**Hand-over after the customer visit: portable uncrewed survey boat**

The customer rents out survey gear. Contractors hire it to map the depth of reservoirs, quarry ponds and harbours. They want a battery boat that follows waypoints and logs its echo sounder. Hirers drag boats up ramps, run them into walls and return them full of sand, so the depot must change a damaged drive in 15 minutes without opening the hull. We expect to build 120 a year.

- Van shelf: 1,250 mm long, 650 mm wide.
- Mass 17 kg with battery; payload 5 kg. Two people lift it laden.
- 1.5 m/s for 3 hours on a charge, and 2 m/s against a current. It must turn on the spot beside quay walls.
- Depths of 0.5 to 80 m.
- Radio contact at 800 m over open water.
- Fresh and salt water, full sun. Closed hull to IP67. It must not sink when flooded, even with payload.
- Children stand around at ramps: fingers must not reach the propellers (ISO 13857).
- A rescue boat tows it on a 10 mm line with 150 N. People grab the aerials: allow 100 N sideways at the highest antenna mount.

It must take the customer's own equipment:
- battery packs, 29.6 V, 25 Ah, 4.5 kg, 200 x 130 x 115 mm on 6 mm skids, changed at the waterside;
- a survey GNSS antenna, 98 mm across, with a 5/8-11 thread;
- two whip aerials on M10 studs.

Price aim: 9,000 euro ex works, with tooling paid back on the first year's boats.

Our shop and its regular suppliers cast, weld, mould, laminate, turn, print, thermoform, mill, extrude, rout, bend tube, cut and fold sheet, coat metal and assemble circuit boards.

**Design reasoning**

**What hire work asks of the boat**

Four demands set the layout: a heavy pack that comes out at the waterside, drives that change from outside, a hull that stays shut, and a ramp that hits the bottom first. I expect about 19.5 kg ready to run, so two people lift (19.5 + 5) x 9.81 / 2 = 120 N each. The other loads are the 150 N tow, 100 N on the antenna, and 70 N of peak thrust from each drive.

**One hull, two thrusters**

A catamaran is steadier. Inside 650 mm, though, two 180 mm hulls have their centres 235 mm off the middle, and one pack in one of them heels the boat with 4.5 x 9.81 x 0.235 = 10 N m. Two packs would mean two hatches. I take one decked hull, 1,100 mm long and about 550 mm wide, with the pack low on the centreline.

A single propeller with a rudder can't turn a boat on the spot. Two reversible thrusters 300 mm apart can: 45 N ahead on one side and astern on the other give up to 13.5 N m, with no rudder to break.

**Shells that suit 120 a year**

Laminated shells would tie up a mould for hours each, 240 times a year. Rotomoulded polyethylene is tough but takes adhesive badly, and this hull depends on bonded structure. Vacuum-formed ASA stands sunlight, bonds well and needs only one-sided tools. The hull comes out 3.2 mm thick from 4 mm sheet, the deck 2.7 mm from 3 mm. Forming asks for draft: the sides' 30-degree flare gives more than enough, and the transom recesses open downward.

The wall of a formed shell varies. An 8 mm routed flange, bonded under the deck, centres it in the hull, and a 1 mm bead of adhesive takes up the scatter. Two 10 mm stringers and two 3 mm bulkheads, also routed ASA, stiffen the bottom and carry the trays. Three foam blocks add 10.6 litres of buoyancy.

**A stern that meets the ramp**

Each thruster hangs below a flat in the stern. A 10 mm skeg beside it, under a stringer, reaches 8 mm below the duct and touches first. Thrust of 70 N acts 78 mm below the skin: 5.5 N m, or 124 N on each pair of bracket screws 44 mm apart. An 8 mm doubler spreads that over the floor. The screws end in blind-tapped stainless plates, so no water follows the threads.

**Motors that run wet**

A motor inside the hull needs a shaft seal, and sand wears seals. I put a flooded brushless motor in the duct's pod, with a potted stator, polymer bushes and a 6 mm stainless shaft. The water cools it, and the propeller sits straight on the shaft without gearing.

At 140 rpm per volt the motor gives 0.068 N m per ampere. That is 0.9 N m at 13 A, or 330 W at 3,500 rpm, and 1.3 N m at the 19 A limit. Both drives at their limit draw 38 A.

Nozzle, intake grid, pod and pylon are one moulding in PA6-GF30. The same duct fits both sides, so 240 a year share one mould. The 80 mm propellers are left- and right-handed, 120 of each; two more moulds don't pay, so they are printed in PA12, tumbled and painted.

Finger safety sets the grids. The laser-cut stainless guard has 7.9 mm slots, 20 mm behind the blades. The intake's slots are under 8 and under 6 mm, 20 and 10 mm ahead of them. Those are the standard's distances for people of 14 and over.

**Heat out, water out**

The speed controllers shed an estimated 23 W. In a closed hull under the sun that heat would stay, so they stand on a milled, hard-anodised aluminium plate that closes a well in the stern and lies in the water. Its 160 x 102 mm underside, at an assumed 500 W/m²K, runs about 3 K above the water. An O-ring seals it, and nylon washers keep the heads of its stainless screws off the aluminium.

The hatch opening is 252 x 278 mm. Eight captive coin-slot screws press the lid on a sponge cord. They stand outside the seal, so their nuts have closed ends.

**The pack, the sounder and the leads**

The pack sits under the hatch in a notch of the stringers whose sloped ends guide it down. Two straps hold it. The looms run along the side floats, outside the opening, so only the pack's own two plugs are in the way.

The 200 kHz sounder looks through the keel about 360 mm ahead of the propellers, in a ramped fairing. The compass is on the foredeck, some 870 mm from the motors.

**Aerials on two arches**

Low whips lose range over water. Two arches lift the aerial mounts 190 mm above the deck, and keep the whips 514 mm ahead of the GNSS antenna. Welded tube would need jigs, and one bent leg would scrap the whole arch. I use legs and crossbars of folded 3 mm aluminium, screwed together, so that the depot replaces one piece.

The GNSS antenna stands on a short mast of 18 x 15 mm tube. With 100 N some 204 mm above the tube's foot, it sees 20,400 / 296 = 69 MPa, well under the 240 MPa yield of 6061-T6.

**Building and repairing**

Skegs go under the open hull, and doubler, stringers, bulkheads and foam into it; fittings and flange go on the deck; then the deck is bonded down for good. Equipment fitted inside after that enters through the hatch or from below, and comes out the same way.

Each thruster hangs on two M5 bolts. Its lead runs outside the hull to a plug on deck. To change it, the depot unscrews the plug, frees the lead from its clip and tie, and undoes the two nuts. Once their supply leads are unplugged at the power board, the controllers come down with their plate on long motor and signal leads.

**Against the brief**

Three changes called for below aren't in the model yet: it lacks the extra foam and a store for the log, and still has the guard and intake slots for people of 14 and over.

- Shelf: met; about 1,115 of 1,250 mm with the cable loops behind the transom, and 552 of 650 mm wide.
- Mass 17 kg: missed. I estimate 19.5 kg, or 15.0 kg with the pack out. I see no cheap way to lose 2.5 kg: will the customer accept 19.5 kg, plus the foam added below?
- Payload 5 kg: carried, at a cost in freeboard. I drew 90 mm; I estimate 84 mm aft, and 69 mm laden.
- Lifting: to be tested at the deck. The handles' own openings, 48 x 16 mm, take fingertips or a sling, not a fist. So each carries a fixed loop of 25 mm webbing, sewn round the grip before the handle is screwed down; it opens 110 mm wide and 57 mm high for a gloved hand.
- 2 m/s: to be tested. At 2.3 m/s I estimate 25 N net from each thruster against its 22 N share of the drag, a thin margin.
- 3 hours at 1.5 m/s: to be tested. The pack's 740 Wh, less a fifth in reserve, allows 197 W on average.
- Turning on the spot: to be tested afloat.
- Waypoints and log: steering is to be tried on the water. Soundings reach the autopilot, but a store for the log has still to be specified.
- Depth: met. The sounder's range runs from 0.3 to 80 m below its face, which lies some 0.12 m under the surface, or 0.14 m laden, so it needs at most 0.14 + 0.3 = 0.44 m of water. One that starts at 0.5 m would need 0.64 m.
- Radio at 800 m: to be tested.
- Salt water and sun: to be tested over a season.
- Sand, ramps and walls: not shown; bush wear in sandy water, skeg wear and a bow impact need tests before release.
- IP67: to be tested.
- Flooded: missed with payload. By estimate it floats without it, so 5 kg more needs 5 litres of extra foam, net of its own weight; room for it has to be found before release, as the deck is bonded over it.
- ISO 13857: missed for children, for whom slots this wide must stand twice as far from the blades. Met as drawn from 14 years up, with 0.1 mm or less to spare on the slots of guard and intake, so they need inspection. For children, both need slots under 6 mm, at least 20 mm from the blades, before release. There the intake is some 19 mm wide between pod and nozzle, so it takes a second ring. That costs thrust, so duct and propeller must be worked out together and the 2 m/s estimate redone.
- Tow and antenna loads: the mast holds by the sum above. The eye, 18 mm wide inside, takes the 10 mm line and holds too: 150 x 18 / 21.3 = 127 MPa at its two thread roots, against a yield of 205 MPa. The legs aren't proven: 100 N fore and aft puts 38.8 N m on the aft arch's feet, so the bending of their 3 mm tabs must be worked out. The crossbar under the mast and the thin deck around eye and feet are to be tested.
- Customer's pack, antenna and whips: met; the 200 x 130 mm pack has 202 mm in its tray and 138 mm in the notch, the mast ends in a 5/8-11 stud, and 10.2 mm holes take the M10 studs.
- Drive change in 15 minutes: to be timed.
- Price: not costed, nor is the tooling's payback over 120 boats; both sums are due before release. Formed shells, one duct mould for both sides, printed small parts and folded arches serve it.

design.py (build123d, millimetres) builds the pieces and their assembly, and ends with product, the parts list, where each made piece names the folder of its shop programs. Its other words: bodies: what moves as one, the first standing still; joins: how the copies of a body hold; joints: a tree, each at 0 in the pose drawn; flexible: thin and springy; cables: drawn only; order: each copy with the way it comes from, and how far; show: about six seconds of the product at work; set: formed after fitting; in_place: wound, tied or threaded where it sits; carries: the load of its use; yearly: how many are made in a year; spec: the ratings, loads, sizes and flows of such a product; drives: what moves each axis; tools: tool points with their payload; balances: it walks, flies, swims or balances. Part 1 of 4:

FILE: design.py
"""Portable uncrewed survey boat: x to starboard, y forward from the transom, z up from the heels of the skegs."""

import functools
import math
from bisect import bisect

from build123d import *
from build123d.topology import topo_explore_connected_faces


LENGTH, SHEER = 1100, 266
WALL, SKIN = 2.7, 3.2  # the deck as formed from 3 mm sheet, the hull from 4 mm; seats and beads allow for 0.3 less
RIM = SHEER - WALL
WATERLINE = SHEER - 90
PLAN_ARCS = ((110, 46), (675, 38), (2000, 8))  # radius and turn of the deck edge, from the stem aft
CORNER_R, FLARE, RAKE, EDGE_R = 50, 30, 4, 2
DEPTH, CHINE_R, KEEL_ROUND, RUN_DEPTH = 186, 16, 40, 130
LINES = (  # station, keel below the sheer, deadrise
    (-20, RUN_DEPTH, 0), (130, RUN_DEPTH, 0), (190, 140, 3), (250, 162, 9), (340, 185, 16), (430, 190, 20),
    (560, 189, 24), (700, 169, 27), (820, 143, 29), (920, 118, 30), (1010, 87, 30), (1120, 32, 30))
RUN_Z = SHEER - RUN_DEPTH
KEEL_Z = SHEER - DEPTH
RECESS_X, RECESS_W, RECESS_DEEP, RECESS_TOP, RECESS_EDGE_R = 125, 58, 12, SHEER - 26, 7
PLINTH, LEDGE, TOP = SHEER + 16, SHEER + 42, SHEER + 70
SIDE_DECK, PLINTH_AFT, PLINTH_SETBACK, PLINTH_CORNER, PLINTH_DRAFT = 37, 27, 25, 46, 15
TRUNK_Y = 365
COAMING = ((350, 482, 55), (346, 472, 53))  # width, length and corner radius at the foot and at the top
CROWN = ((332, 458, 46), (328, 440, 42))
FINGER_W, FINGER_DEEP, FINGER_UNDER, WELL_EDGE_R = 62, 10, 3, 2
HANDLE_PAD_H, HANDLE_PAD_L, PAD_H, PAD_SLOPE, PAD_MARGIN = 5, 116, 3, 45, 4
STERN_PAD_W, FORE_PAD = 148, ((108, 765), (60, 990))

# Hatch
HATCH_Y, HATCH_W, HATCH_L, HATCH_R, HATCH_T, HATCH_GAP = 370, 300, 326, 22, 6, 2.5
HATCH_SEAT = TOP - HATCH_T
HATCH_LAP, OPENING_R, CORD, CORD_INSET, GROOVE_W, GROOVE_DEEP = 24, 10, 5, 18, 7.5, 3.1
CORD_BED = 0.55  # the part of the cord's squeeze that is drawn into the groove's floor
HATCH_FRAME_W, HATCH_FRAME_T = 11, 6
HATCH_SCREW_EDGE, HATCH_SCREW_PITCH = 8, 130  # two screws on each side
HATCH_SCREWS = [(a * x, b * y) for x, y in ((HATCH_W / 2 - HATCH_SCREW_EDGE, HATCH_SCREW_PITCH / 2), (HATCH_SCREW_PITCH / 2, HATCH_L / 2 - HATCH_SCREW_EDGE))
                for a in (-1, 1) for b in (-1, 1)]
HATCH_COUNTERBORE, HATCH_RELIEF = (11.5, 1.8), (10, 1.2)  # diameter and depth: for a screw's head, and for its retainer and its nut's head
HATCH_SCREW_L, HATCH_SCREW_THREAD, HATCH_SCREW_WAIST, RETAINER_T = 16, 6, 3.8, 0.6
HATCH_NUT_D, HATCH_NUT_L, HATCH_NUT_THREAD = 7, 15, (6.3, 13.5)  # M5 rivet nut

# Arches
ARCH_YS, ARCH_TOP, ARCH_W, ARCH_HALF, LEAN = (120, 634), SHEER + 206, 74, 144, 13
ARCH_T, ARCH_BEND_R, ARCH_FLANGE = 3, 3, 14
FOOT_H, FOOT_IN, FOOT_OUT, FOOT_SCREW, FOOT_CHAMFER = 10, 7, 30, 18, 0.5
FOOT_TOP = PLINTH + FOOT_H
LEG_H = ARCH_TOP - ARCH_T - FOOT_TOP
LEG_X = ARCH_HALF + LEG_H * math.tan(math.radians(LEAN))
TAB_W, TOP_TAB, FOOT_TAB, TOP_SCREW, ARCH_SCREW_Y = 60, 34, 29, 22, 19
LEG_HOLE_D, LEG_HOLE_AT, LEG_SLOT, LEG_SLOT_AT = 38, 62, (42, 30), 137
LEG_LEAD_AT = (-39.5, 9)  # where a thruster's lead is tied to the aft flange: forward of the leg's middle, inward from its face
BAR_SLOT_X, BAR_SLOT, BAR_HOLE_XS, BAR_HOLE_D = 42, (44, 9), (20, 62, 82, 102), 4
AERIAL_X, AERIAL_HOLE, CLINCH_NUT_HOLE = 131, 10.2, 6.4
GREY_WHIP, WHITE_WHIP = (13, 359, 82), (11, 276, 18)  # diameter, height, height of the metal base
MAST_D, MAST_BORE, MAST_H, MAST_COLLAR, MAST_PLUG = 18, 15, 186, 4, 20
MAST_TIE_Z = 128
GNSS_D, GNSS_H, GNSS_THREAD, GNSS_PITCH, GNSS_STUD, GNSS_LEAD_X = 98, 44, 15.875, 25.4 / 11, 20, -15  # thread 5/8-11 UNC

# Deck fittings
HANDLES = ((246, 186, -2), (237, 696, 9))  # starboard x, y and heading
HANDLE_PITCH, HANDLE_H, HANDLE_W, HANDLE_GRIP, HANDLE_SEAT = 64, 24, 14, 8, 14
HANDLE_LOOP = (18, 130, 4)  # width, height and corner radius inside the webbing
AFT_ROW, FORE_ROW, POWER_X, COAX_X, STOP_X = 69, 728, 137, 65, -171
VENT_Y, CHARGE_AT = 650, (50, 640)
DRAIN_AT = (0, 545)  # at the low point of the bilge, just aft of where the keel rests ashore
COMPASS_Y, COMPASS_D, COMPASS_H = 925, 40, 10
EYE_Y, EYE_ROD, EYE_R, EYE_RISE, EYE_SHANK, EYE_THREAD = 1060, 6, 12, 6, 14, 18

# Structure
BOND, SEAM, DECK_BOND = 0.2, 1, 0.1  # bond lines; SEAM takes up the scatter of the hull's wall
FLANGE_W, FLANGE_T, FLANGE_LAND, FLANGE_TOP = 18, 8, 2, RIM - DECK_BOND
FLANGE_LOBE = (12, 48, 84)  # half width, and half length of its straight and to its tips
BULKHEAD_T, AFT_BULKHEAD, FORE_BULKHEAD = 3, 112, 690
BULKHEAD_CROWN, HEADROOM = 360, 1.5  # width of a bulkhead's top edge, and how far it stops short of the deck
BAY_START, CROWN_Z = AFT_BULKHEAD + BULKHEAD_T, PLINTH - WALL - HEADROOM
AFT_HAND_HOLE, FORE_HAND_HOLE, HAND_HOLE_R = (150, 158, 258), (200, 232, 268), 16  # width, lower and upper edge
LIMBER_D, ROUTED_R = 16, 3.5
DOUBLER, DOUBLER_T, DOUBLER_POCKET = ((80, 25), (92, 36), (172, 36), (172, 128)), 8, 1  # its starboard corners
DOUBLER_Z = RUN_Z + SKIN
DOUBLER_TOP = DOUBLER_Z + DOUBLER_T
STRINGER_X, STRINGER_T, TENON_L, TENON_TOPS = 90, 10, 6, (158, 142)
POWER_FLOOR, BATTERY_FLOOR, CONTROL_FLOOR = WATERLINE + 2, 134, 160
BATTERY_PLAY, BATTERY_LEAD_IN = 4, 9  # at each end of the pack, in the stringers' notch
INSERT_D, INSERT_DEEP, STRINGER_WINDOWS = 5, 10, (((290, 143), (84, 30)), ((570, 134), (100, 24)))
SKEG_T, SKEG_AFT, SKEG_HEEL, SKEG_FORE, SKEG_R = 10, 30, 104, 260, 12
DOWEL_YS, DOWEL_D, DOWEL_L, DOWEL_HOLE = (45, 160), 5, 24, 5.1
DOWEL_ENDS = (DOUBLER_TOP - DOWEL_L - 1, DOUBLER_TOP + 1)  # floors of their holes in skeg and stringer
FOAM_X, FOAM_TOP = 128, SHEER + 8
SIDE_FOAM = ((FOAM_X, 186), (166, 186), (222, 242), (172, FOAM_TOP), (FOAM_X, FOAM_TOP))
BOW_FOAM_L, BOW_FOAM_Z, BOW_FOAM_HALF, BOW_FOAM_MITRE, BOW_FOAM_BEVEL = 230, (170, 230), 138, 24, 47
PLATE_T, PLATE_R, HANDLE_PLATE = 5, 4, (15, 80)
FOOT_PLATE, FOOT_PLATE_BORE, FOOT_PLATE_THREAD, PILOT_D, PILOT_H, PILOT_CHAMFER = (18, 58, 16), 15, 13, 9, 2, 0.3
MAST_PLATE_D = 48

# Thrusters; their own z points aft from the motor's mounting face, their y up
THRUSTER_X, THRUSTER_Y, THRUSTER_Z = 150, 122, RUN_Z - 78
PROP_D, PROP_PITCH, BLADES, PROP_Z, HUB_Z, HUB_D = 80, 95, 3, 63, (48, 76), (49, 32)
BLADE_ROWS = ((7, 18, 5), (16, 25, 4.4), (24, 30, 3.6), (33, 33, 2.8), (42, 28, 2))  # radius, chord, thickness
FOIL = ((0.025, 0.22), (0.1, 0.39), (0.3, 0.5), (0.6, 0.38), (1, 0))  # NACA four-digit section: share of the chord, and of the thickness on each side
CAMBER, TRAILING_EDGE = 0.03, 0.8
NOZZLE_Z, NOZZLE_WALL, NOZZLE_MOUTH, NOZZLE_THROAT, DRAFT = (28, 92), 3.5, 46, PROP_D / 2 + 1, 0.6
POD_D, POD_BORE, POD_WEB, POD_END = 49, 44, 4, 46
VANES, VANE_T, VANE_H, VANE_NOSE_R, GRID_R = 6, 2.4, 10, 0.8, 33.9  # the intake's slots are under 6 and 8 wide, 10 and 20 ahead of the blades: ISO 13857
GRID_ROWS = ((33, 2), (POD_END, VANE_T), (51, 1))  # z and thickness of the intake's ring
PYLON_TOP, PYLON_BOLT_Y, PYLON_BOLT_ZS, PYLON_BOSS = 69, 61, (28, 68), 11
PYLON_ROWS = ((11, 3.6), (POD_END, 4.5), (78, 3.6))  # z and thickness
NOSE_L, NOSE_SEAT, MOTOR_PCD, MOTOR_BOLTS = 32, -14.5, 30, (30, 150, 270)
CARRIER_D, CARRIER_T, SPIGOT_D, SPIGOT_L, TUBE_D, TUBE_END = 40, 6, 22, 8, 12, 42  # the spigot's hole in the pod lets the motor's plug through
NOTCH_W, LEAD_Y, LEAD_D, LEAD_SLOT, LEAD_BEND = 8, 16, 5, 6, 16
STATOR_D, STATOR_Z, BELL_D, BELL_BORE, BELL_Z, BELL_HUB_D, BELL_HUB_END = 35, 8, 42, 36, (9, 47), 16, 55
BUSH_OD, BUSH_L, BUSH_FLANGE, BUSH_T, BUSH_LEAD_IN, END_PLAY = 8, 10, 12, 1, 0.4, 0.1
SHAFT_D, SHAFT_PLAY, SHAFT_Z, SHAFT_FLAT, FLAT_L, SET_SCREW_Z, PIN_Z, PIN_D, PIN_L = 6, 0.04, (-14, 86), 0.5, 6, 51, 59, 2.5, 16
PIN_WALL, PIN_SLOT, HUB_PLAY = 0.5, 3.4, 0.5
CLIP_GROOVE_D, CLIP_GROOVE_W, CLIP_T, WASHER_T = 5, 0.75, 0.7, 1.6  # DIN 6799
CLIP_Z = -SPIGOT_L - BUSH_T - END_PLAY - WASHER_T - CLIP_T
GUARD_T, GUARD_PCD, GUARD_SPOKE, GUARD_LUG = 1.5, 92, 2.5, 8
GUARD_RINGS = ((3.5, 5.5), (13.3, 1.5), (22.7, 1.5), (32.1, 1.5), (41.5, 3))  # inner radius and width; slots under 8, over 20 behind the blades: ISO 13857
LUG_L, LUG_HOLE, LUG_HOLE_DEEP = 15, 4, 10
BRACKET_T, BRACKET_R, BRACKET_GAP, BRACKET_L, BRACKET_H, BRACKET_SCREWS, GASKET_T = 2, 2, 34, 62, 24, (15, 44), 2
BRACKET_Y, BRACKET_Z = THRUSTER_Y - sum(PYLON_BOLT_ZS) / 2, RUN_Z - 0.85 * GASKET_T
BRACKET_DROP, BRACKET_CORNER = BRACKET_Z - THRUSTER_Z - PYLON_BOLT_Y, 6
THRUSTER_PLATE, THRUSTER_PLATE_BORE, THRUSTER_PLATE_THREAD = (32, 60, 10), 7.8, 6.6
SEAL_WASHER_T, P_CLIP_T, P_CLIP_W, P_CLIP_REACH = 1, 0.8, 10, 10.5

# Equipment
VOLTS, PEAK_AMPS = 29.6, 19  # of each drive, as limited in its controller
HEAT_Y, HEAT_PLATE, HEAT_FLANGE, HEAT_PAD_H, HEAT_PAD_PLAY = 77, (160, 102, 14), 4, 4, 0.5
HEAT_WELL = (124, 66, 8)  # width, length and corner radius of the opening in hull and doubler
HEAT_SCREWS = [(a * x, b * y) for x, y in ((28, 44.5), (73.5, 24)) for a in (-1, 1) for b in (-1, 1)]
O_RING, O_RING_OUT, O_GROOVE_W, O_GROOVE_DEEP = 2.5, 3.5, 3.3, 1.9
HEAT_INSERT_L, HEAT_INSERT_DEEP, NYLON_WASHER_T = 6, 6.5, 0.8
ESC, ESC_X, ESC_LUG, ESC_LUG_T, ESC_BORE, ESC_THREAD = (36, 58, 22), 30, 23, 2, 5.8, 5
ESC_PHASE_Y, ESC_SIGNAL_Y, ESC_SUPPLY_Y, PHASE_PLUG_L = -16, 4, 20, 24
TRAY_T, EQUIPMENT_W = 2, 236
POWER_TRAY_Y, POWER_SCREW_YS, CONVERTER, CONVERTER_AT = (233, 342), (240, 334), (38, 64, 20), (99, 287)
CONTROL_TRAY_Y, CONTROL_TRAY_T, CONTROL_SCREW_Y, SOUNDER_HOLE_AT = (498, FORE_BULKHEAD - 4), 3, 504, (-68, 594)
TONGUE_X, TONGUE_W, TONGUE_L, TONGUE_HOLE = 50, 7, 12, 8
POWER_DECK, CONTROL_DECK = POWER_FLOOR + TRAY_T, CONTROL_FLOOR + CONTROL_TRAY_T
BOARD_W, BOARD_L, BOARD_T, BOARD_Y, BOARD_POST, BOARD_MARGIN = 130, 100, 1.6, 287, 10, 5
BOARD_Z, BOARD_R, BOARD_HOLE, BOARD_POST_D = POWER_FLOOR + BOARD_POST, 3, 3.2, 4.2
BOARD_TOP, DRIVE_FUSE_AT, DRIVE_FUSE_PEG = BOARD_Z + BOARD_T, (19, -12), 2.4
BOARD_SCREWS = [(a * (BOARD_W / 2 - BOARD_MARGIN), b * (BOARD_L / 2 - BOARD_MARGIN)) for a, b in ((-1, -1), (1, 1), (-1, 1), (1, -1))]  # the first two carry the cover
BOARD_PLUGS = {"battery": (0, -50), "port drive": (-42, -49), "starboard drive": (42, -49),
               "switch": (0, 17), "stop": (2, 28), "5 V": (-52, 34), "12 V": (52, 34), "sense": (-25, 42), "lamp": (38, 42)}
COVER_T, COVER_PLAY, COVER_SKIRT = 2, 1, 9
BATTERY, BATTERY_Y, BATTERY_SKID, SKID_X, BATTERY_R, BATTERY_SOCKET_AT = (200, 130, 115), 420, 6, 72, 6, (82, -35)
BATTERY_HANDLE, HANDLE_BAR = (112, 35, 3), 8  # length, height and thickness; width of the bars on the lid that it is sewn round
BATTERY_TRAY_W, BATTERY_TRAY_H, BATTERY_TRAY_LIP, BATTERY_SCREW_YS = 206, 18, (144, 13), (372, 468)
BATTERY_Z = BATTERY_FLOOR + TRAY_T
STRAP_X, STRAP_W, STRAP_T = 48, 25, 1.5
TRANSDUCER_Y, TRANSDUCER_D, TRANSDUCER_H, TRANSDUCER_STEM, TRANSDUCER_HOLE = 420, 50, 16, 26, 20.5
FAIRING_ROOT, FAIRING_SOLE, FAIRING_FLOOR, FAIRING_H = (15, 66, 166), (2, 60, 70), 3, 20  # middle ahead of the stem, width, length
BACKING, BACKING_T = (44, 80, 20), 6
UNITS = {  # place on the control tray, case, and the ports on its lid
    "Sonar": ((0, 614), (110, 70, 34), {"12 V": (36, -22), "data": (0, -20), "transducer": (-30, -20)}),
    "Autopilot": ((0, 542), (100, 56, 18), {"port drive": (-36, -14), "sense": (-18, -14), "5 V": (0, -14), "starboard drive": (36, -14),
                                           "GNSS": (-36, 14), "compass": (-18, 14), "sonar": (0, 14), "receiver": (18, 14), "radio": (36, 14)}),
    "GNSS receiver": ((-99, 550), (38, 66, 22), {"12 V": (-6, 22), "data": (8, 6), "aerial": (-4, -14)}),
    "Data radio": ((99, 550), (38, 66, 22), {"12 V": (-8, -6), "data": (-8, 10), "aerial": (10, 22), "second aerial": (6, -16)}),
    "Control receiver": ((100, 614), (28, 48, 14), {"data": (-2, -12), "aerial": (4, 12)}),
}
UNIT_SCREW_MARGIN, PLUG_H, SMA_D, SMA_PITCH, TNC_D, TNC_PITCH = 8, 16, 6.35, 25.4 / 36, 11.11, 25.4 / 28
CLIP_EYE, LOOM_EYE, CLIP_WALL, CLIP_FLOOR = 6, 14, 1.2, 1.5
AERIAL_STUD, SMA_L, SMA_SEAT = 12, 7, 2

# The board cover's standoffs and thumb screws
COVER_POST_M = 3  # both threads, major diameter
COVER_POST_PITCH = 0.5  # thread pitch
COVER_POST_L = 30  # length of the hexagon, the height that it gives
COVER_POST_STUD = 6  # stud length
COVER_POST_AF = 5.5  # width across flats
COVER_POST_DEPTH = 6  # female thread depth
THUMB_SCREW_D = 3  # thread diameter, major
THUMB_SCREW_PITCH = 0.5  # thread pitch, coarse
THUMB_SCREW_L = 6  # length under the head or collar
THUMB_SCREW_HEAD = 12  # head diameter
THUMB_SCREW_K = 2.5  # height of the knurled disc
THUMB_SCREW_H = 7.5  # height over the seat, with the collar
THUMB_SCREW_COLLAR = 6
THUMB_SCREW_N = 34  # grooves of the knurl

CLEARANCE = {3: 3.4, 4: 4.5, 5: 5.5, 6: 6.6, 8: 9}
BASE = (Align.CENTER, Align.CENTER, Align.MIN)
HUNG = (Align.CENTER, Align.CENTER, Align.MAX)


def sin(angle):
    return math.sin(math.radians(angle))


def cos(angle):
    return math.cos(math.radians(angle))


def tan(angle):
    return math.tan(math.radians(angle))


def polar(radius, angle):
    return radius * cos(angle), radius * sin(angle)


def turned(*profile):
    """A solid of revolution about z, from its (radius, z) corners."""
    with BuildPart() as solid:
        with BuildSketch(Plane.XZ):
            with BuildLine():
                Polyline(*profile, close=True)
            make_face()
        revolve(axis=Axis.Z)
    return solid.part


# ---------------------------------------------------------------- hull and deck


def plan(inset=0.0, aft=0.0, corner=CORNER_R, stem=LENGTH):
    """The deck's outline, drawn in by inset, with its transom at aft."""
    x, y, heading, arcs = 0, stem - inset, 0, []
    for radius, turn in PLAN_ARCS:
        r, start = radius - inset, (x, y)
        x, y = x + r * (sin(heading + turn) - sin(heading)), y + r * (cos(heading + turn) - cos(heading))
        heading += turn
        arcs.append((start, (x, y), r))
    (nose_x, nose_y), nose_r = arcs[0][1:]
    quarter = (x + (y - aft) / tan(heading), aft)
    with BuildSketch() as outline:
        with BuildLine():
            side = [RadiusArc(*arc) for arc in arcs[1:]] + [Line((x, y), quarter)]
            mirror(side, Plane.YZ)
            RadiusArc((-nose_x, nose_y), (nose_x, nose_y), nose_r)
            Line(quarter, (-quarter[0], aft))
        make_face()
        fillet(outline.vertices().group_by(Axis.Y)[0], corner)
    return outline.face()


def oblong(y, width, length, radius, inset=0.0):
    with BuildSketch() as outline:
        with Locations((0, y)):
            RectangleRounded(width - 2 * inset, length - 2 * inset, radius - inset)
    return outline.face()


def fair(y, column):
    """A column of the hull's lines between the stations, on a curve that never overshoots them."""
    ys, values = [row[0] for row in LINES], [row[column] for row in LINES]
    rates = [(values[k + 1] - values[k]) / (ys[k + 1] - ys[k]) for k in range(len(ys) - 1)]
    slopes = [rates[0], *(2 * p * q / (p + q) if p * q > 0 else 0 for p, q in zip(rates, rates[1:])), rates[-1]]
    k = min(max(bisect(ys, y) - 1, 0), len(rates) - 1)
    step = ys[k + 1] - ys[k]
    t = (y - ys[k]) / step
    return (1 - t) ** 2 * ((1 + 2 * t) * values[k] + t * step * slopes[k]) + t * t * ((3 - 2 * t) * values[k + 1] + (t - 1) * step * slopes[k + 1])


def bottom(x, y, wall=0.0):
    """Height of the hull's bottom, or of a skin that lies wall inside it."""
    def height(u, v):
        return SHEER - fair(v, 1) + tan(fair(v, 2)) * (math.hypot(u, KEEL_ROUND) - KEEL_ROUND)
    return height(x, y) + wall * math.hypot(1, height(x + 0.5, y) - height(x - 0.5, y), height(x, y + 0.5) - height(x, y - 0.5))


def transom(z, wall=0.0):
    return (RIM - z) * tan(RAKE) + wall / cos(RAKE)


def waterplane(z, wall=0.0):
    return Pos(0, 0, z) * plan((RIM - z) * tan(FLARE) + wall / cos(FLARE), transom(z, wall), CORNER_R - wall)


def transom_recess(wall):
    with BuildPart() as recess:
        for z, width in ((RECESS_TOP + wall, RECESS_W - 2), (RUN_Z - 20, RECESS_W + 4)):
            with BuildSketch(Plane.XY.offset(z)):
                with Locations((0, transom(z, wall) + RECESS_DEEP)):
                    RectangleRounded(width + 2 * wall, 60, 3 + wall, align=(Align.CENTER, Align.MAX))
        loft(ruled=True)
        fillet(recess.edges().group_by(Axis.Z)[-1], 2 + wall)
    return recess.part


@functools.cache
def hull_form(wall=0.0, top=RIM):
    """The hull as a solid; with wall, the room inside it."""
    offsets = (-290, -240, -190, -150, -110, -80, -55, -35, -17, 0, 17, 35, 55, 80, 110, 150, 190, 240, 290)
    skin = Face.make_surface_from_array_of_points([[(x, y, bottom(x, y, wall)) for x in offsets] for y in range(LINES[0][0], LINES[-1][0] + 1, 15)], min_deg=3)
    with BuildPart() as form:
        loft([waterplane(KEEL_Z + wall, wall), waterplane(top, wall)], ruled=True)
        add(Solid.extrude(skin, (0, 0, 2 * SHEER)), mode=Mode.INTERSECT)
        belly = form.faces().filter_by(GeomType.PLANE, reverse=True).sort_by(SortBy.AREA)[-1]
        fillet(belly.outer_wire().edges(), CHINE_R - wall)
        with Locations((-RECESS_X, 0), (RECESS_X, 0)):
            add(transom_recess(wall), mode=Mode.SUBTRACT)
        fillet(form.edges(Select.NEW), RECESS_EDGE_R - wall)
    return form.part


def hull_holes():
    """Mouth and diameter of each hole through the hull's bottom."""
    holes = [((x, y, RUN_Z), CLEARANCE[5]) for x, y in thruster_screws()]
    holes += [((x, HEAT_Y + y, RUN_Z), CLEARANCE[4]) for x, y in HEAT_SCREWS]
    holes += [((x, y, round(bottom(x, y), 1)), DOWEL_HOLE) for x, y in on_stringers(DOWEL_YS)]
    return [*holes, ((0, TRANSDUCER_Y, KEEL_Z), TRANSDUCER_HOLE), ((*DRAIN_AT, KEEL_Z), 16.2)]


def thruster_screws():
    return [(s * THRUSTER_X + x, BRACKET_Y + y) for s in (-1, 1) for x, y in bracket_screws()]


def on_stringers(ys):
    return [(s * STRINGER_X, y) for y in ys for s in (-1, 1)]


def heat_well():
    return oblong(HEAT_Y, *HEAT_WELL)


def bracket_screws():
    return [(a * BRACKET_SCREWS[0] / 2, b * BRACKET_SCREWS[1] / 2) for a in (-1, 1) for b in (-1, 1)]


def make_hull():
    with BuildPart() as hull:
        add(hull_form())
        add(hull_form(SKIN, SHEER), mode=Mode.SUBTRACT)
        add([Solid.make_cylinder(d / 2, 3 * SKIN, Plane(mouth).offset(-SKIN)) for mouth, d in hull_holes()], mode=Mode.SUBTRACT)
        extrude(Pos(0, 0, RUN_Z) * heat_well(), amount=2 * SKIN, both=True, mode=Mode.SUBTRACT)
    return hull.part


def blend(radius, wall):
    """A hollow blend of the deck (or, if negative, a rounded edge) as it shows wall further in; the sheet gathers a little in both."""
    return max(abs(radius + 0.88 * wall), 0.5 * wall)


def trunk_tier(sizes, z0, z1, edge, wall):
    """One step of the trunk, from its sizes at z0 and at z1."""
    rates = [(b - a) / (z1 - z0) for a, b in zip(*sizes)]
    insets = [2 * wall * math.hypot(1, rates[0] / 2), 2 * wall * math.hypot(1, rates[1] / 2), wall]
    with BuildPart() as tier:
        loft([Pos(0, 0, z) * oblong(TRUNK_Y, *(size + rate * (z - z0) - inset for size, rate, inset in zip(sizes[0], rates, insets))) for z in (z0 - wall - 1, z1 - wall)], ruled=True)
        fillet(tier.edges().group_by(Axis.Z)[-1], blend(-edge, wall))
    return tier.part


def plinth(wall):
    levels = []
    for z in (RIM - 1, PLINTH - wall):
        inset = (z - SHEER) * tan(PLINTH_DRAFT) + wall / cos(PLINTH_DRAFT)
        levels.append(Pos(0, 0, z) * plan(SIDE_DECK + inset, PLINTH_AFT + inset, PLINTH_CORNER - inset, LENGTH - PLINTH_SETBACK))
    with BuildPart() as step:
        loft(levels, ruled=True)
        fillet(step.edges().group_by(Axis.Z)[-1], blend(-6, wall))
    return step.part


def pad(corners, floor, height, wall):
    """A low platform on the deck, from its outline at the foot."""
    with BuildPart() as platform:
        with BuildSketch(Plane.XY.offset(floor - wall - 1)) as outline:
            with BuildLine():
                Polyline(*corners, close=True)
            make_face()
            fillet(outline.vertices(), 10)
            offset(amount=(wall + 1) * tan(PAD_SLOPE) - wall / cos(PAD_SLOPE))
        extrude(amount=height + 1, taper=PAD_SLOPE)
        fillet(platform.edges().group_by(Axis.Z)[-1], 5 - wall)
    return platform.part


def side_deck_pads(wall):
    """Under the aft handles, and in the middle of the stern."""
    x, y, heading = HANDLES[0]
    edge = HANDLE_W / 2 + 11
    corners = [(Pos(x, y) * Rot(0, 0, heading) * Pos(u, v * HANDLE_PAD_L / 2)).position for u, v in ((-40, -1), (edge, -1), (edge, 1), (-40, 1))]
    sides = [pad([(s * p.X, p.Y) for p in corners], SHEER, HANDLE_PAD_H, wall) for s in (-1, 1)]
    half = STERN_PAD_W / 2
    stern = pad([(-half, PAD_MARGIN), (half, PAD_MARGIN), (half, 60), (-half, 60)], SHEER, PAD_H, wall)
    return [*sides, stern]


def well(y, width, length, radius, floor, cove, wall):
    """A drafted hollow in the trunk's top."""
    with BuildPart() as hollow:
        extrude(Pos(0, 0, floor - wall) * oblong(y, width, length, radius, -wall), amount=20, taper=-5)
        fillet(hollow.edges().group_by(Axis.Z)[0], blend(cove, wall))
    return hollow.part


def is_corner(edge, solid):
    one, other = (Face(face).normal_at(edge @ 0.5) for face in topo_explore_connected_faces(edge, solid))
    return one.get_angle(other) > 5


@functools.cache
def deck_form(wall=0.0):
    """The deck as a solid on its base; with wall, the room under it."""
    with BuildPart() as form:
        with Locations((0, LENGTH / 2, SHEER - wall)):
            Box(580, LENGTH + 30, 20, align=HUNG)
        add(side_deck_pads(wall))
        fillet(form.edges(Select.NEW), blend(3, wall))
        add(plinth(wall))
        fillet(form.edges(Select.NEW), blend(3, wall))
        add(trunk_tier(COAMING, PLINTH, LEDGE, 3.2, wall))
        fillet(form.edges(Select.NEW), blend(6, wall))
        add(trunk_tier(CROWN, LEDGE, TOP, 9, wall))
        fillet(form.edges(Select.NEW), blend(3.5, wall))
        add(pad([*FORE_PAD, *((-x, y) for x, y in reversed(FORE_PAD))], PLINTH, PAD_H, wall))
        fillet(form.edges(Select.NEW), blend(3, wall))
        seat = well(HATCH_Y, HATCH_W + 2 * HATCH_GAP, HATCH_L + 2 * HATCH_GAP, HATCH_R + HATCH_GAP, HATCH_SEAT, HATCH_GAP, wall)
        fingers = [well(HATCH_Y + end * (HATCH_L / 2 - FINGER_UNDER + 50), FINGER_W, 100, 8, TOP - FINGER_DEEP, 3.5, wall) for end in (-1, 1)]
        add([seat, *fingers], mode=Mode.SUBTRACT)
        fillet([edge for edge in form.edges(Select.NEW) if is_corner(edge, form.part)], WELL_EDGE_R - wall / 6)
    return form.part


def handle_places():
    """Aft port, aft starboard, forward port, forward starboard."""
    return [Location((s * x, y, z), (0, 0, s * heading)) for (x, y, heading), z in zip(HANDLES, (SHEER + HANDLE_PAD_H, SHEER)) for s in (-1, 1)]


def handle_screws():
    return [place * Pos(0, s * HANDLE_PITCH / 2) for place in handle_places() for s in (-1, 1)]


def deck_holes():
    """Mouth and diameter of each hole through the deck."""
    holes = [((s * (LEG_X + FOOT_SCREW), y + e * ARCH_SCREW_Y, PLINTH), PILOT_D + BOND) for y in ARCH_YS for s in (-1, 1) for e in (-1, 1)]
    holes += [(tuple(place.position), CLEARANCE[5]) for place in handle_screws()]
    holes += [((x, HATCH_Y + y, HATCH_SEAT), HATCH_NUT_D) for x, y in HATCH_SCREWS]
    holes += [((x, AFT_ROW, PLINTH), 16.2) for x in (STOP_X, -POWER_X, 0, POWER_X)]
    holes += [((s * COAX_X, y, PLINTH), 12.2) for y in (AFT_ROW, FORE_ROW) for s in (-1, 1)]
    holes += [((0, FORE_ROW, PLINTH), 10.2), ((0, VENT_Y, PLINTH), 12.2), ((*CHARGE_AT, PLINTH), 16.2), ((0, COMPASS_Y, PLINTH + PAD_H), 12.2)]
    return holes + [((s * EYE_R, EYE_Y, SHEER), CLEARANCE[EYE_ROD]) for s in (-1, 1)]


def hatch_opening(outside=0.0):
    return oblong(HATCH_Y, HATCH_W - 2 * HATCH_LAP, HATCH_L - 2 * HATCH_LAP, OPENING_R, -outside)


def make_deck():
    with BuildPart() as deck:
        add(deck_form())
        add(deck_form(WALL), mode=Mode.SUBTRACT)
        extrude(Pos(0, 0, RIM) * plan(), amount=TOP, mode=Mode.INTERSECT)
        side_deck = deck.faces().filter_by(Plane.XY).filter_by_position(Axis.Z, SHEER - 0.01, SHEER + 0.01).sort_by(SortBy.AREA)[-1]
        fillet(side_deck.outer_wire().edges(), EDGE_R)
        extrude(Pos(0, 0, LEDGE) * hatch_opening(), amount=TOP - LEDGE, mode=Mode.SUBTRACT)
        add([Solid.make_cylinder(d / 2, 2 * WALL, Plane(mouth).offset(-1.5 * WALL)) for mouth, d in deck_holes()], mode=Mode.SUBTRACT)
    return deck.part


def seal_path(inset=0.0):
    return oblong(0, HATCH_W - 2 * CORD_INSET, HATCH_L - 2 * CORD_INSET, 16, inset)


def make_hatch():
    with BuildPart() as hatch:
        extrude(oblong(0, HATCH_W, HATCH_L, HATCH_R), amount=HATCH_T)
        extrude(seal_path(-GROOVE_W / 2) - seal_path(GROOVE_W / 2), amount=GROOVE_DEEP, mode=Mode.SUBTRACT)
        with Locations(*[(x, y, HATCH_T) for x, y in HATCH_SCREWS]):
            CounterBoreHole(CLEARANCE[5] / 2, HATCH_COUNTERBORE[0] / 2, HATCH_COUNTERBORE[1])
        with Locations(*HATCH_SCREWS):
            Cylinder(HATCH_RELIEF[0] / 2, HATCH_RELIEF[1], align=BASE, mode=Mode.SUBTRACT)
    return hatch.part


def cord_ring(outline, cord, z):
    """Round cord along an oblong about the origin, drawn free; its middle lies at z."""
    path = outline.outer_wire()
    with BuildPart() as seal:
        with BuildSketch(Plane((path.bounding_box().max.X, 0, z), x_dir=(1, 0, 0), z_dir=(0, 1, 0))):
            Circle(cord / 2)
        sweep(path=path)
    return seal.part


def make_hatch_seal():
    """Sponge cord; the seat squeezes it to the groove's depth."""
    return cord_ring(seal_path(), CORD, GROOVE_DEEP + CORD_BED - CORD / 2)


# ---------------------------------------------------------------- structure


def flange_outline(drop, wall=SKIN + SEAM):
    """So far below the flange's top, it follows the flare of the sides and the rake of the transom."""
    return Pos(0, 0, -FLANGE_TOP) * waterplane(FLANGE_TOP - drop, wall)


def flange_bevel(wall=SKIN + SEAM):
    with BuildPart() as bevel:
        loft([flange_outline(drop, wall) for drop in (FLANGE_T, FLANGE_LAND)], ruled=True)
    return bevel.part


def flange_opening():
    """The flange's inner edge, which runs out round each handle's screws."""
    inset = (SKIN + SEAM) / cos(FLARE) + FLANGE_W
    plain, (half, straight, tip) = plan(inset, inset, CORNER_R - inset), FLANGE_LOBE
    with BuildSketch() as opening:
        add(plain)
        with Locations(*[Location((place.position.X, place.position.Y), place.orientation) for place in handle_places()]):
            Polygon(*[(s * x, s * y) for s in (1, -1) for x, y in ((half, straight), (0, tip), (-half, straight))], align=None, mode=Mode.SUBTRACT)
        fillet([v for v in opening.vertices() if all(v.distance_to(old) > 0.01 for old in plain.vertices())], 15)
    return opening.face()


def make_sheer_flange():
    """Bonded under the deck first, it is the spigot that centres the deck in the hull's rim."""
    with BuildPart() as flange:
        add(flange_bevel())
        extrude(flange_outline(FLANGE_LAND), amount=FLANGE_LAND, dir=(0, 0, 1))
        extrude(flange_opening(), amount=-FLANGE_T, mode=Mode.SUBTRACT)
        with Locations(*[(place.position.X, place.position.Y) for place in handle_screws()]):
            Hole(CLEARANCE[5] / 2)
    return flange.part


def make_seam_bead():
    """The adhesive between the flange and the hull."""
    with BuildPart() as bead:
        add(flange_bevel(SKIN))
        add(flange_bevel(), mode=Mode.SUBTRACT)
    return bead.part


def make_bulkhead_bead():
    """The adhesive between a bulkhead and the deck."""
    with BuildPart() as bead:
        Box(BULKHEAD_CROWN, BULKHEAD_T, HEADROOM, align=(Align.CENTER, Align.MIN, Align.MIN))
    return bead.part


def make_hatch_frame():
    """Bonded under the hatch's seat, it backs the seal between the screws; the collars of the hatch nuts locate it."""
    with BuildPart() as frame:
        extrude(hatch_opening(HATCH_FRAME_W) - hatch_opening(), amount=HATCH_FRAME_T, dir=(0, 0, 1))
    return frame.part


def doubler_outline():
    with BuildSketch() as outline:
        Polygon(*DOUBLER, *((-x, y) for x, y in reversed(DOUBLER)), align=None)
        fillet(outline.vertices(), 10)
    return outline.face()


def doubler_pocket(inset=0.0):
    """It locates a thruster plate."""
    return oblong(BRACKET_Y, *(size + 2 * (BOND - inset) for size in THRUSTER_PLATE[:2]), PLATE_R)


def make_stern_doubler():
    """Bonded on the flat of the stern, it spreads the loads of thrusters, skegs and heat plate, and carries the aft bulkhead and the stringers' ends."""
    with BuildPart() as doubler:
        extrude(doubler_outline() - heat_well(), amount=DOUBLER_T, dir=(0, 0, 1))
        for s in (-1, 1):
            extrude(Pos(s * THRUSTER_X, 0, DOUBLER_T) * doubler_pocket(), amount=-DOUBLER_POCKET, mode=Mode.SUBTRACT)
        with Locations(*thruster_screws()):
            Hole(CLEARANCE[5] / 2)
        with Locations(*on_stringers(DOWEL_YS[:1])):
            Hole(DOWEL_HOLE / 2)
        with Locations(*[(x, HEAT_Y + y) for x, y in HEAT_SCREWS]):
            Cylinder(INSERT_D / 2, HEAT_INSERT_DEEP, align=BASE, mode=Mode.SUBTRACT)
    return doubler.part


def bulkhead(station, hand_hole, tenon_top):
    """The hull's section at station, with a hand hole, and notches for the stringers' tenons; its own x and y are the boat's x and z.
    It drops into the flare until it seats; the notches' depth and the bead under the deck take up the scatter of the hull's wall."""
    width, sill, lintel = hand_hole
    cut = Plane.XZ.offset(-station)
    shell = cut.to_local_coords(section(hull_form(SKIN, SHEER), cut))
    shoulder, notch = FLANGE_TOP - FLANGE_T - PLATE_T - 1, STRINGER_T + 2 * BOND
    with BuildSketch() as outline:
        add(shell)
        with Locations((0, shoulder)):
            Rectangle(LENGTH, SHEER, align=(Align.CENTER, Align.MIN), mode=Mode.SUBTRACT)
            Rectangle(BULKHEAD_CROWN, CROWN_Z - shoulder, align=(Align.CENTER, Align.MIN))
        fillet([outline.vertices().sort_by_distance((s * BULKHEAD_CROWN / 2, shoulder, 0))[0] for s in (-1, 1)], ROUTED_R)
        add(oblong((sill + lintel) / 2, width, lintel - sill, HAND_HOLE_R), mode=Mode.SUBTRACT)
        with Locations(*[(s * STRINGER_X, 0) for s in (-1, 1)]):
            SlotCenterToCenter(2 * (tenon_top + ROUTED_R), notch, rotation=90, mode=Mode.SUBTRACT)
    return outline.sketch


def make_aft_bulkhead():
    """It stands on the doubler; water passes its lower corners."""
    outline = bulkhead(AFT_BULKHEAD, AFT_HAND_HOLE, TENON_TOPS[0])
    with BuildPart() as panel:
        with BuildSketch():
            add(outline)
            Rectangle(LENGTH, DOUBLER_TOP, align=(Align.CENTER, Align.MIN), mode=Mode.SUBTRACT)
        extrude(amount=BULKHEAD_T)
    return panel.part


def make_forward_bulkhead():
    station = FORE_BULKHEAD + BULKHEAD_T
    outline = bulkhead(station, FORE_HAND_HOLE, TENON_TOPS[1])
    with BuildPart() as panel:
        with BuildSketch():
            add(outline)
            with Locations((0, bottom(0, station, SKIN))):
                Circle(LIMBER_D / 2, mode=Mode.SUBTRACT)
            with Locations(*[(s * TONGUE_X, CONTROL_FLOOR + CONTROL_TRAY_T / 2) for s in (-1, 1)]):
                Circle(TONGUE_HOLE / 2, mode=Mode.SUBTRACT)
        extrude(amount=BULKHEAD_T)
    return panel.part


def stringer_inserts():
    return [*((y, POWER_FLOOR) for y in POWER_SCREW_YS), *((y, BATTERY_FLOOR) for y in BATTERY_SCREW_YS), (CONTROL_SCREW_Y, CONTROL_FLOOR)]


def make_stringer():
    """Its tenons set the bulkheads, and its notch leads the pack to its seat; its own x and y are the boat's y and z."""
    aft, fore, step = BAY_START - TENON_L, FORE_BULKHEAD + TENON_L, DOUBLER[-1][1] + ROUTED_R + 0.5
    seat = BATTERY[1] / 2 + BATTERY_PLAY
    hollows = [(FORE_BULKHEAD, TENON_TOPS[1]), (BATTERY_Y + seat, BATTERY_FLOOR), (BATTERY_Y - seat, BATTERY_FLOOR), (BAY_START, TENON_TOPS[0]), (step, DOUBLER_TOP)]
    with BuildPart() as stringer:
        with BuildSketch() as outline:
            with BuildLine():
                sole = Spline([(y, bottom(STRINGER_X + STRINGER_T / 2, y, SKIN + BOND)) for y in (step + (fore - step) * k / 24 for k in range(25))])
                Polyline(sole @ 1, (fore, TENON_TOPS[1]), hollows[0], (FORE_BULKHEAD, CONTROL_FLOOR), (BATTERY_Y + seat + BATTERY_LEAD_IN, CONTROL_FLOOR), *hollows[1:3],
                         (BATTERY_Y - seat - BATTERY_LEAD_IN, POWER_FLOOR), (BAY_START, POWER_FLOOR), hollows[3], (aft, TENON_TOPS[0]), (aft, DOUBLER_TOP), hollows[4], sole @ 0)
            make_face()
            fillet([outline.vertices().sort_by_distance(corner)[0] for corner in hollows], ROUTED_R)
            with Locations((TRANSDUCER_Y, bottom(STRINGER_X, TRANSDUCER_Y, SKIN))):
                Circle(LIMBER_D / 2, mode=Mode.SUBTRACT)
            for at, size in STRINGER_WINDOWS:
                with Locations(at):
                    SlotOverall(*size, mode=Mode.SUBTRACT)
        extrude(amount=STRINGER_T, dir=(0, 0, 1))
        for y, z in stringer_inserts():
            with Locations(Plane((y, z, STRINGER_T / 2), z_dir=(0, 1, 0))):
                Cylinder(INSERT_D / 2, INSERT_DEEP, align=HUNG, mode=Mode.SUBTRACT)
        with Locations(Plane((DOWEL_YS[1], DOWEL_ENDS[1], STRINGER_T / 2), z_dir=(0, 1, 0))):
            Cylinder(DOWEL_HOLE / 2, DOWEL_L, align=HUNG, mode=Mode.SUBTRACT)
    return stringer.part


def skeg_root(y):
    return bottom(STRINGER_X - SKEG_T / 2, y, -BOND)


def make_skeg():
    """Under a stringer and beside a thruster, it reaches below the duct and takes the ground first; its own x and y are the boat's y and z."""
    with BuildPart() as skeg:
        with BuildSketch() as blade:
            with BuildLine():
                root = Spline([(y, skeg_root(y)) for y in range(SKEG_AFT, SKEG_FORE + 1, 10)])
                Polyline(root @ 1, (SKEG_FORE, skeg_root(SKEG_FORE) - 3), (SKEG_HEEL, 0), (SKEG_AFT, 0), root @ 0)
            make_face()
            fillet(blade.vertices().group_by(Axis.Y)[0], SKEG_R)
        extrude(amount=SKEG_T, dir=(0, 0, 1))
        with Locations(*[Plane((y, DOWEL_ENDS[0], SKEG_T / 2), z_dir=(0, 1, 0)) for y in DOWEL_YS]):
            Cylinder(DOWEL_HOLE / 2, DOWEL_L, align=BASE, mode=Mode.SUBTRACT)
    return skeg.part


def make_transducer_fairing():
    """A ramp under the keel, with the transducer's face just inside its sole; z points down from the hull."""
    with BuildPart() as fairing:
        for z, (ahead, width, length) in ((0, FAIRING_ROOT), (FAIRING_H, FAIRING_SOLE)):
            with BuildSketch(Plane.XY.offset(z)):
                with Locations((0, -ahead)):
                    Ellipse(width / 2, length / 2)
        loft(ruled=True)
        with Locations((0, 0, FAIRING_H)):
            CounterBoreHole(TRANSDUCER_HOLE / 2, TRANSDUCER_D / 2 + 0.4, FAIRING_H - FAIRING_FLOOR)
    return fairing.part


def make_transducer_block():
    """Inside the keel, under the transducer's nut."""
    with BuildPart() as block:
        extrude(oblong(0, *BACKING), amount=BACKING_T)
        Hole(TRANSDUCER_HOLE / 2)
    return block.part


def make_side_float():
    with BuildPart() as block:
        with BuildSketch(Plane.XZ):
            Polygon(*SIDE_FOAM, align=None)
        extrude(amount=(FORE_BULKHEAD - BAY_START) / 2, both=True)
    return block.part


def make_bow_float():
    height = BOW_FOAM_Z[1] - BOW_FOAM_Z[0]
    with BuildPart() as block:
        for z in (-height / 2, height / 2):
            half, taper = BOW_FOAM_HALF + z * tan(BOW_FOAM_BEVEL), BOW_FOAM_L / 2 * tan(BOW_FOAM_MITRE)
            with BuildSketch(Plane.XY.offset(z)):
                Polygon((-half - taper, -BOW_FOAM_L / 2), (half + taper, -BOW_FOAM_L / 2), (half - taper, BOW_FOAM_L / 2), (taper - half, BOW_FOAM_L / 2), align=None)
        loft(ruled=True)
    return block.part


def make_handle_plate():
    with BuildPart() as plate:
        with BuildSketch():
            RectangleRounded(*HANDLE_PLATE, PLATE_R)
            with GridLocations(1, HANDLE_PITCH, 1, 2):
                Circle(2.5, mode=Mode.SUBTRACT)  # M5
        extrude(amount=PLATE_T)
    return plate.part


def foot_screws():
    return [(0, -ARCH_SCREW_Y), (0, ARCH_SCREW_Y)]


def make_foot_plate():
    """Its pilots enter the deck's holes; its threads are blind, so that no water follows the screws in."""
    with BuildPart() as plate:
        with Locations((0, 0, -PILOT_H)):
            Box(*FOOT_PLATE, align=HUNG)
        fillet(plate.edges().filter_by(Axis.Z), PLATE_R)
        with Locations(*foot_screws()):
            Cylinder(PILOT_D / 2, PILOT_H, align=HUNG)
            chamfer(plate.edges().group_by(Axis.Z)[-1], PILOT_CHAMFER)
            Hole(3, FOOT_PLATE_BORE)  # M6
    return plate.part


def make_thruster_plate():
    """Of the same steel as its screws and their bracket; its threads are blind."""
    with BuildPart() as plate:
        Box(*THRUSTER_PLATE, align=BASE)
        fillet(plate.edges().filter_by(Axis.Z), PLATE_R)
        with Locations(*bracket_screws()):
            Cylinder(2.5, THRUSTER_PLATE_BORE, align=BASE, mode=Mode.SUBTRACT)  # M5
    return plate.part


def make_mast_plate():
    """Under the crossbar, it spreads the mast's bending moment."""
    with BuildPart() as plate:
        Cylinder(MAST_PLATE_D / 2, PLATE_T, align=BASE)
        Hole(CLEARANCE[8] / 2)
    return plate.part


# ---------------------------------------------------------------- arches and deck gear


def leg_face():
    """The outer face of a starboard leg: x across it, y up along it, z outward."""
    return Plane((0, 0, 0), x_dir=(0, 1, 0), z_dir=(cos(LEAN), 0, sin(LEAN)))


def leg_flange_span():
    """Where the leg's flanges begin and end along its outer face."""
    return ARCH_T / cos(LEAN) + ARCH_BEND_R * tan(45 - LEAN / 2) + 0.5, (LEG_H + ARCH_T - ARCH_FLANGE - 0.5) / cos(LEAN)


def channel(width):
    """Section of a folded channel whose back lies on y = 0 and whose flanges hang down."""
    with BuildSketch() as folded:
        for inset, radius, mode in ((0, ARCH_BEND_R + ARCH_T, Mode.ADD), (ARCH_T, ARCH_BEND_R, Mode.SUBTRACT)):
            with Locations((0, -inset)):
                RectangleRounded(width - 2 * inset, 3 * ARCH_FLANGE, radius, align=(Align.CENTER, Align.MAX), mode=mode)
        Rectangle(width, ARCH_FLANGE, align=(Align.CENTER, Align.MAX), mode=Mode.INTERSECT)
    return folded.face()


def make_arch_leg():
    """A starboard leg; the origin is where its outer face meets the foot."""
    top_x, slant = ARCH_HALF - LEG_X, ARCH_T / cos(LEAN)
    under = LEG_H - ARCH_T
    corners = [((-slant, 0), ARCH_BEND_R + ARCH_T), ((FOOT_TAB, 0), 0), ((FOOT_TAB, ARCH_T), 0), ((-ARCH_T * tan(LEAN), ARCH_T), ARCH_BEND_R),
               ((top_x, LEG_H), ARCH_BEND_R + ARCH_T), ((top_x - TOP_TAB, LEG_H), 0), ((top_x - TOP_TAB, under), 0), ((-under * tan(LEAN) - slant, under), ARCH_BEND_R)]
    start, end = leg_flange_span()
    with BuildPart() as leg:
        with BuildSketch(Plane.XZ) as side:
            Polygon(*[point for point, _ in corners], align=None)
            for point, radius in corners:
                if radius:
                    fillet(side.vertices().sort_by_distance(point)[0], radius)
        extrude(amount=TAB_W / 2, both=True)
        across = Plane(leg_face().y_dir * start, x_dir=(0, -1, 0), z_dir=leg_face().y_dir)
        extrude(across * channel(ARCH_W), amount=end - start, dir=leg_face().y_dir)
        with BuildSketch(leg_face()):
            with Locations((0, LEG_HOLE_AT)):
                Circle(LEG_HOLE_D / 2)
            with Locations((0, LEG_SLOT_AT)):
                SlotOverall(*LEG_SLOT, rotation=90)
        extrude(amount=-ARCH_T, mode=Mode.SUBTRACT)
        for s in (-1, 1):
            with Locations((FOOT_SCREW, s * ARCH_SCREW_Y, ARCH_T)):
                Hole(CLEARANCE[6] / 2, ARCH_T)
            with Locations((top_x - TOP_SCREW, s * ARCH_SCREW_Y, LEG_H)):
                Hole(CLINCH_NUT_HOLE / 2, ARCH_T)
        with Locations((AERIAL_X - LEG_X, 0, LEG_H)):
            Hole(AERIAL_HOLE / 2, ARCH_T)
    return leg.part


def crossbar_holes():
    holes = [(s * x, e * ARCH_SCREW_Y, BAR_HOLE_D) for x in BAR_HOLE_XS for s in (-1, 1) for e in (-1, 1)]
    holes += [(s * (ARCH_HALF - TOP_SCREW), e * ARCH_SCREW_Y, CLEARANCE[5]) for s in (-1, 1) for e in (-1, 1)]
    return holes + [(-AERIAL_X, 0, AERIAL_HOLE), (AERIAL_X, 0, AERIAL_HOLE), (0, 0, CLEARANCE[8])]


def make_crossbar():
    with BuildPart() as bar:
        extrude(Plane.YZ * channel(ARCH_W), amount=ARCH_HALF, both=True)
        with BuildSketch():
            for x, y, d in crossbar_holes():
                with Locations((x, y)):
                    Circle(d / 2)
            with Locations((-BAR_SLOT_X, 0), (BAR_SLOT_X, 0)):
                SlotOverall(*BAR_SLOT, rotation=90)
        extrude(amount=-ARCH_T, mode=Mode.SUBTRACT)
    return bar.part


def make_arch_foot():
    with BuildPart() as foot:
        with BuildSketch():
            with Locations(((FOOT_OUT - FOOT_IN) / 2, 0)):
                RectangleRounded(FOOT_OUT + FOOT_IN, ARCH_W, 3)
        extrude(amount=-FOOT_H)
        chamfer(foot.edges().group_by(Axis.Z)[-1], FOOT_CHAMFER)
        with Locations((FOOT_SCREW, -ARCH_SCREW_Y), (FOOT_SCREW, ARCH_SCREW_Y)):
            Hole(CLEARANCE[6] / 2)
    return foot.part


def make_mast_tube():
    with BuildPart() as tube:
        Cylinder(MAST_D / 2, MAST_H - 2 * MAST_COLLAR, align=BASE)
        Hole(MAST_BORE / 2)
    return tube.part


def mast_plug():
    """Corners of a plug that is bonded into the mast, from its collar to its tip."""
    r = MAST_BORE / 2 - 0.05
    return [(MAST_D / 2, 0), (MAST_D / 2, MAST_COLLAR), (r, MAST_COLLAR), (r, MAST_COLLAR + MAST_PLUG - 1), (r - 1, MAST_COLLAR + MAST_PLUG)]

def make_mast_foot():
    with BuildPart() as plug:
        add(turned((0, 0), *mast_plug(), (0, MAST_COLLAR + MAST_PLUG)))
        Hole(4)  # M8
    return plug.part


def mast_stud():
    """Corners of the antenna's 5/8-11 stud, from its tip to the collar."""
    r = GNSS_THREAD / 2
    return [(r - 1.5, -GNSS_STUD), (r, 1.5 - GNSS_STUD), (r, -4), (r - 1.7, -4), (r - 1.7, 0)]


def make_mast_head():
    with BuildPart() as plug:
        add(turned((0, -GNSS_STUD), *mast_stud(), *mast_plug(), (0, MAST_COLLAR + MAST_PLUG)))
    return plug.part


def make_handle():
    span = HANDLE_PITCH + HANDLE_W + 2
    with BuildPart() as handle:
        with BuildSketch(Plane.YZ) as side:
            Rectangle(span, HANDLE_H, align=(Align.CENTER, Align.MIN))
            fillet(side.vertices().group_by(Axis.Y)[-1], 7)
            RectangleRounded(2 * HANDLE_PITCH - span, 2 * (HANDLE_H - HANDLE_GRIP), 6, mode=Mode.SUBTRACT)
        extrude(amount=HANDLE_W / 2, both=True)
        fillet(handle.edges().filter_by(Plane.YZ).filter_by(lambda e: e.center().Z > 1), 2)
        with Locations((0, -HANDLE_PITCH / 2, HANDLE_H), (0, HANDLE_PITCH / 2, HANDLE_H)):
            CounterBoreHole(CLEARANCE[5] / 2, 4.6, HANDLE_H - HANDLE_SEAT)
    return handle.part


def make_bow_eye():
    with BuildPart() as eye:
        with BuildLine(Plane.XZ):
            Line((-EYE_R, -EYE_SHANK), (-EYE_R, EYE_RISE))
            ThreePointArc((-EYE_R, EYE_RISE), (0, EYE_RISE + EYE_R), (EYE_R, EYE_RISE))
            Line((EYE_R, EYE_RISE), (EYE_R, -EYE_SHANK))
        with BuildSketch(Plane((-EYE_R, 0, -EYE_SHANK))):
            Circle(EYE_ROD / 2)
        sweep()
    return eye.part


# ---------------------------------------------------------------- thrusters


def guard_screws():
    return [polar(GUARD_PCD / 2, angle) for angle in (0, 90, 180, 270)]


def nozzle_side(radius_added):
    """The nozzle's inner face, or a face so much further out: a bell mouth, then a throat that opens with its draft."""
    (mouth, tail), throat = NOZZLE_Z, NOZZLE_THROAT + radius_added
    bell = TangentArc((throat, POD_END), (NOZZLE_MOUTH + radius_added, mouth + NOZZLE_WALL / 2), tangent=(tan(DRAFT), -1))
    return bell, Line(bell @ 0, (throat + (tail - POD_END) * tan(DRAFT), tail))


def make_duct():
    """Nozzle, intake grid, motor pod and pylon in one moulding; pod and vanes end at the throat, where its two cores meet."""
    mouth, tail = NOZZLE_Z
    middle, pod_draft = (NOZZLE_THROAT + POD_D / 2) / 2, (POD_END + POD_WEB) * tan(DRAFT)
    with BuildPart() as duct:
        with BuildSketch(Plane.XZ):
            with BuildLine():
                (inner_bell, inner_throat), (outer_bell, outer_throat) = nozzle_side(0), nozzle_side(NOZZLE_WALL)
                ThreePointArc(inner_bell @ 1, (NOZZLE_MOUTH + NOZZLE_WALL / 2, mouth), outer_bell @ 1)
                Line(inner_throat @ 1, outer_throat @ 1)
            make_face()
        revolve(axis=Axis.Z)
        with BuildSketch(Plane.XY.offset(tail)):
            with PolarLocations(GUARD_PCD / 2, len(guard_screws())):
                Circle(GUARD_LUG / 2)
                Trapezoid(GUARD_LUG + 0.3, 3.5, 87.5, rotation=-90, align=(Align.CENTER, Align.MAX))
        lugs = extrude(amount=-LUG_L, mode=Mode.PRIVATE)
        add(lugs & turned((0, tail), (GUARD_PCD / 2 + GUARD_LUG, tail), (GUARD_PCD / 2 + GUARD_LUG, tail - LUG_HOLE_DEEP + 1), (NOZZLE_THROAT + 2, tail - LUG_L), (0, tail - LUG_L)))
        with BuildSketch(Plane.ZX.offset(POD_D / 2 - 1)) as foil:
            Polygon(*[(z, s * t / 2) for s in (1, -1) for z, t in PYLON_ROWS[::s]], align=None)
            fillet(foil.vertices().group_by(Axis.X)[0], 1.5)
        pylon = extrude(amount=PYLON_TOP - POD_D / 2 + 1, mode=Mode.PRIVATE)
        add(pylon - Pos(0, 0, POD_END) * Cylinder(NOZZLE_THROAT + NOZZLE_WALL / 2, tail, align=BASE, mode=Mode.PRIVATE))
        with BuildSketch(Plane.XZ) as hoop:
            Polygon(*[(GRID_R + s * t / 2, z) for s in (1, -1) for z, t in GRID_ROWS[::s]], align=None)
            fillet(hoop.vertices().group_by(Axis.Y)[0], VANE_NOSE_R)
        revolve(axis=Axis.Z)
        with BuildSketch(Plane.XY.offset(POD_END)):
            with PolarLocations(middle + 0.5, VANES - 1, 90 + 360 / VANES, 360 - 360 / VANES):
                Rectangle(NOZZLE_THROAT - POD_D / 2 + 4, VANE_T)
        for vane in extrude(amount=-VANE_H, taper=2 * DRAFT, mode=Mode.PRIVATE).solids():
            add(vane.fillet(VANE_NOSE_R, vane.edges().group_by(Axis.Z)[0].sort_by(SortBy.LENGTH)[-2:]))
        add(turned((0, -POD_WEB), (POD_D / 2, -POD_WEB), (POD_D / 2 + pod_draft, POD_END), (0, POD_END)))
        add(turned((0, 0), (POD_BORE / 2, 0), (POD_BORE / 2 + pod_draft, POD_END), (0, POD_END)), mode=Mode.SUBTRACT)
        fillet(duct.faces().filter_by(Plane.XY).filter_by_position(Axis.Z, -0.1, 0.1).edges(), 1.2)
        for s in (-1, 1):
            with Locations(*[Location((0, PYLON_BOLT_Y, z), (0, 90 * s, 0)) for z in PYLON_BOLT_ZS]):
                Cone(PYLON_BOSS / 2 + 0.3, PYLON_BOSS / 2, BRACKET_GAP / 2 - 0.1, align=BASE)
                Cone(PYLON_BOSS / 2 + 2.4, PYLON_BOSS / 2, 3.6, align=BASE)
                Cone(CLEARANCE[5] / 2, CLEARANCE[5] / 2 + 0.2, BRACKET_GAP / 2, align=BASE, mode=Mode.SUBTRACT)
        with Locations(*[(x, y, tail) for x, y in guard_screws()]):
            Hole(LUG_HOLE / 2, LUG_HOLE_DEEP)
        Cylinder(SPIGOT_D / 2 + 0.15, POD_WEB, align=HUNG, mode=Mode.SUBTRACT)
        Cone(SPIGOT_D / 2, SPIGOT_D / 2 + 0.8, 0.8, align=HUNG, mode=Mode.SUBTRACT)
        with Locations(*[polar(MOTOR_PCD / 2, angle) for angle in MOTOR_BOLTS]):
            Cylinder(CLEARANCE[3] / 2, POD_WEB, align=HUNG, mode=Mode.SUBTRACT)
        with BuildSketch():  # the motor's lead slips into this slot from the spigot's hole
            SlotCenterPoint((0, LEAD_Y / 2), (0, LEAD_Y), LEAD_SLOT)
        extrude(amount=-POD_WEB, mode=Mode.SUBTRACT)
    return duct.part


def make_nose_cone():
    with BuildPart() as nose:
        with BuildSketch(Plane.XZ.shift_origin((0, 0, -POD_WEB))):
            Ellipse(POD_D / 2, NOSE_L)
            Rectangle(POD_D, NOSE_L, align=(Align.MIN, Align.MAX), mode=Mode.INTERSECT)
        revolve(axis=Axis.Z)
        with Locations((0, 0, -POD_WEB)):
            CounterBoreHole(7.5, SPIGOT_D / 2 + 0.15, SPIGOT_L - POD_WEB + 0.5, NOSE_L / 2)
            Hole(2)  # lets water in to the bushes
        with Locations(*[(*polar(MOTOR_PCD / 2, angle), NOSE_SEAT) for angle in MOTOR_BOLTS]):
            Hole(CLEARANCE[3] / 2)
            Cylinder(3.2, NOSE_L, align=HUNG, mode=Mode.SUBTRACT)
        with Locations((0, LEAD_Y - LEAD_SLOT / 2, -POD_WEB)):  # it goes on over the lead, which bends up in this slot
            Box(LEAD_SLOT, POD_D, LEAD_BEND + LEAD_SLOT / 2, align=(Align.CENTER, Align.MIN, Align.MAX), mode=Mode.SUBTRACT)
    return nose.part


def carrier_profile():
    """Outer corners from the spigot's end to the tube's end; the stator is bonded on the tube."""
    tube = TUBE_D / 2 - 0.02
    return [(SPIGOT_D / 2 - 0.5, -SPIGOT_L), (SPIGOT_D / 2, 0.5 - SPIGOT_L), (SPIGOT_D / 2, 0), (CARRIER_D / 2, 0), (CARRIER_D / 2, CARRIER_T),
            (tube + 2, CARRIER_T), (tube + 2, STATOR_Z), (tube, STATOR_Z), (tube, TUBE_END - 0.5), (tube - 0.5, TUBE_END)]
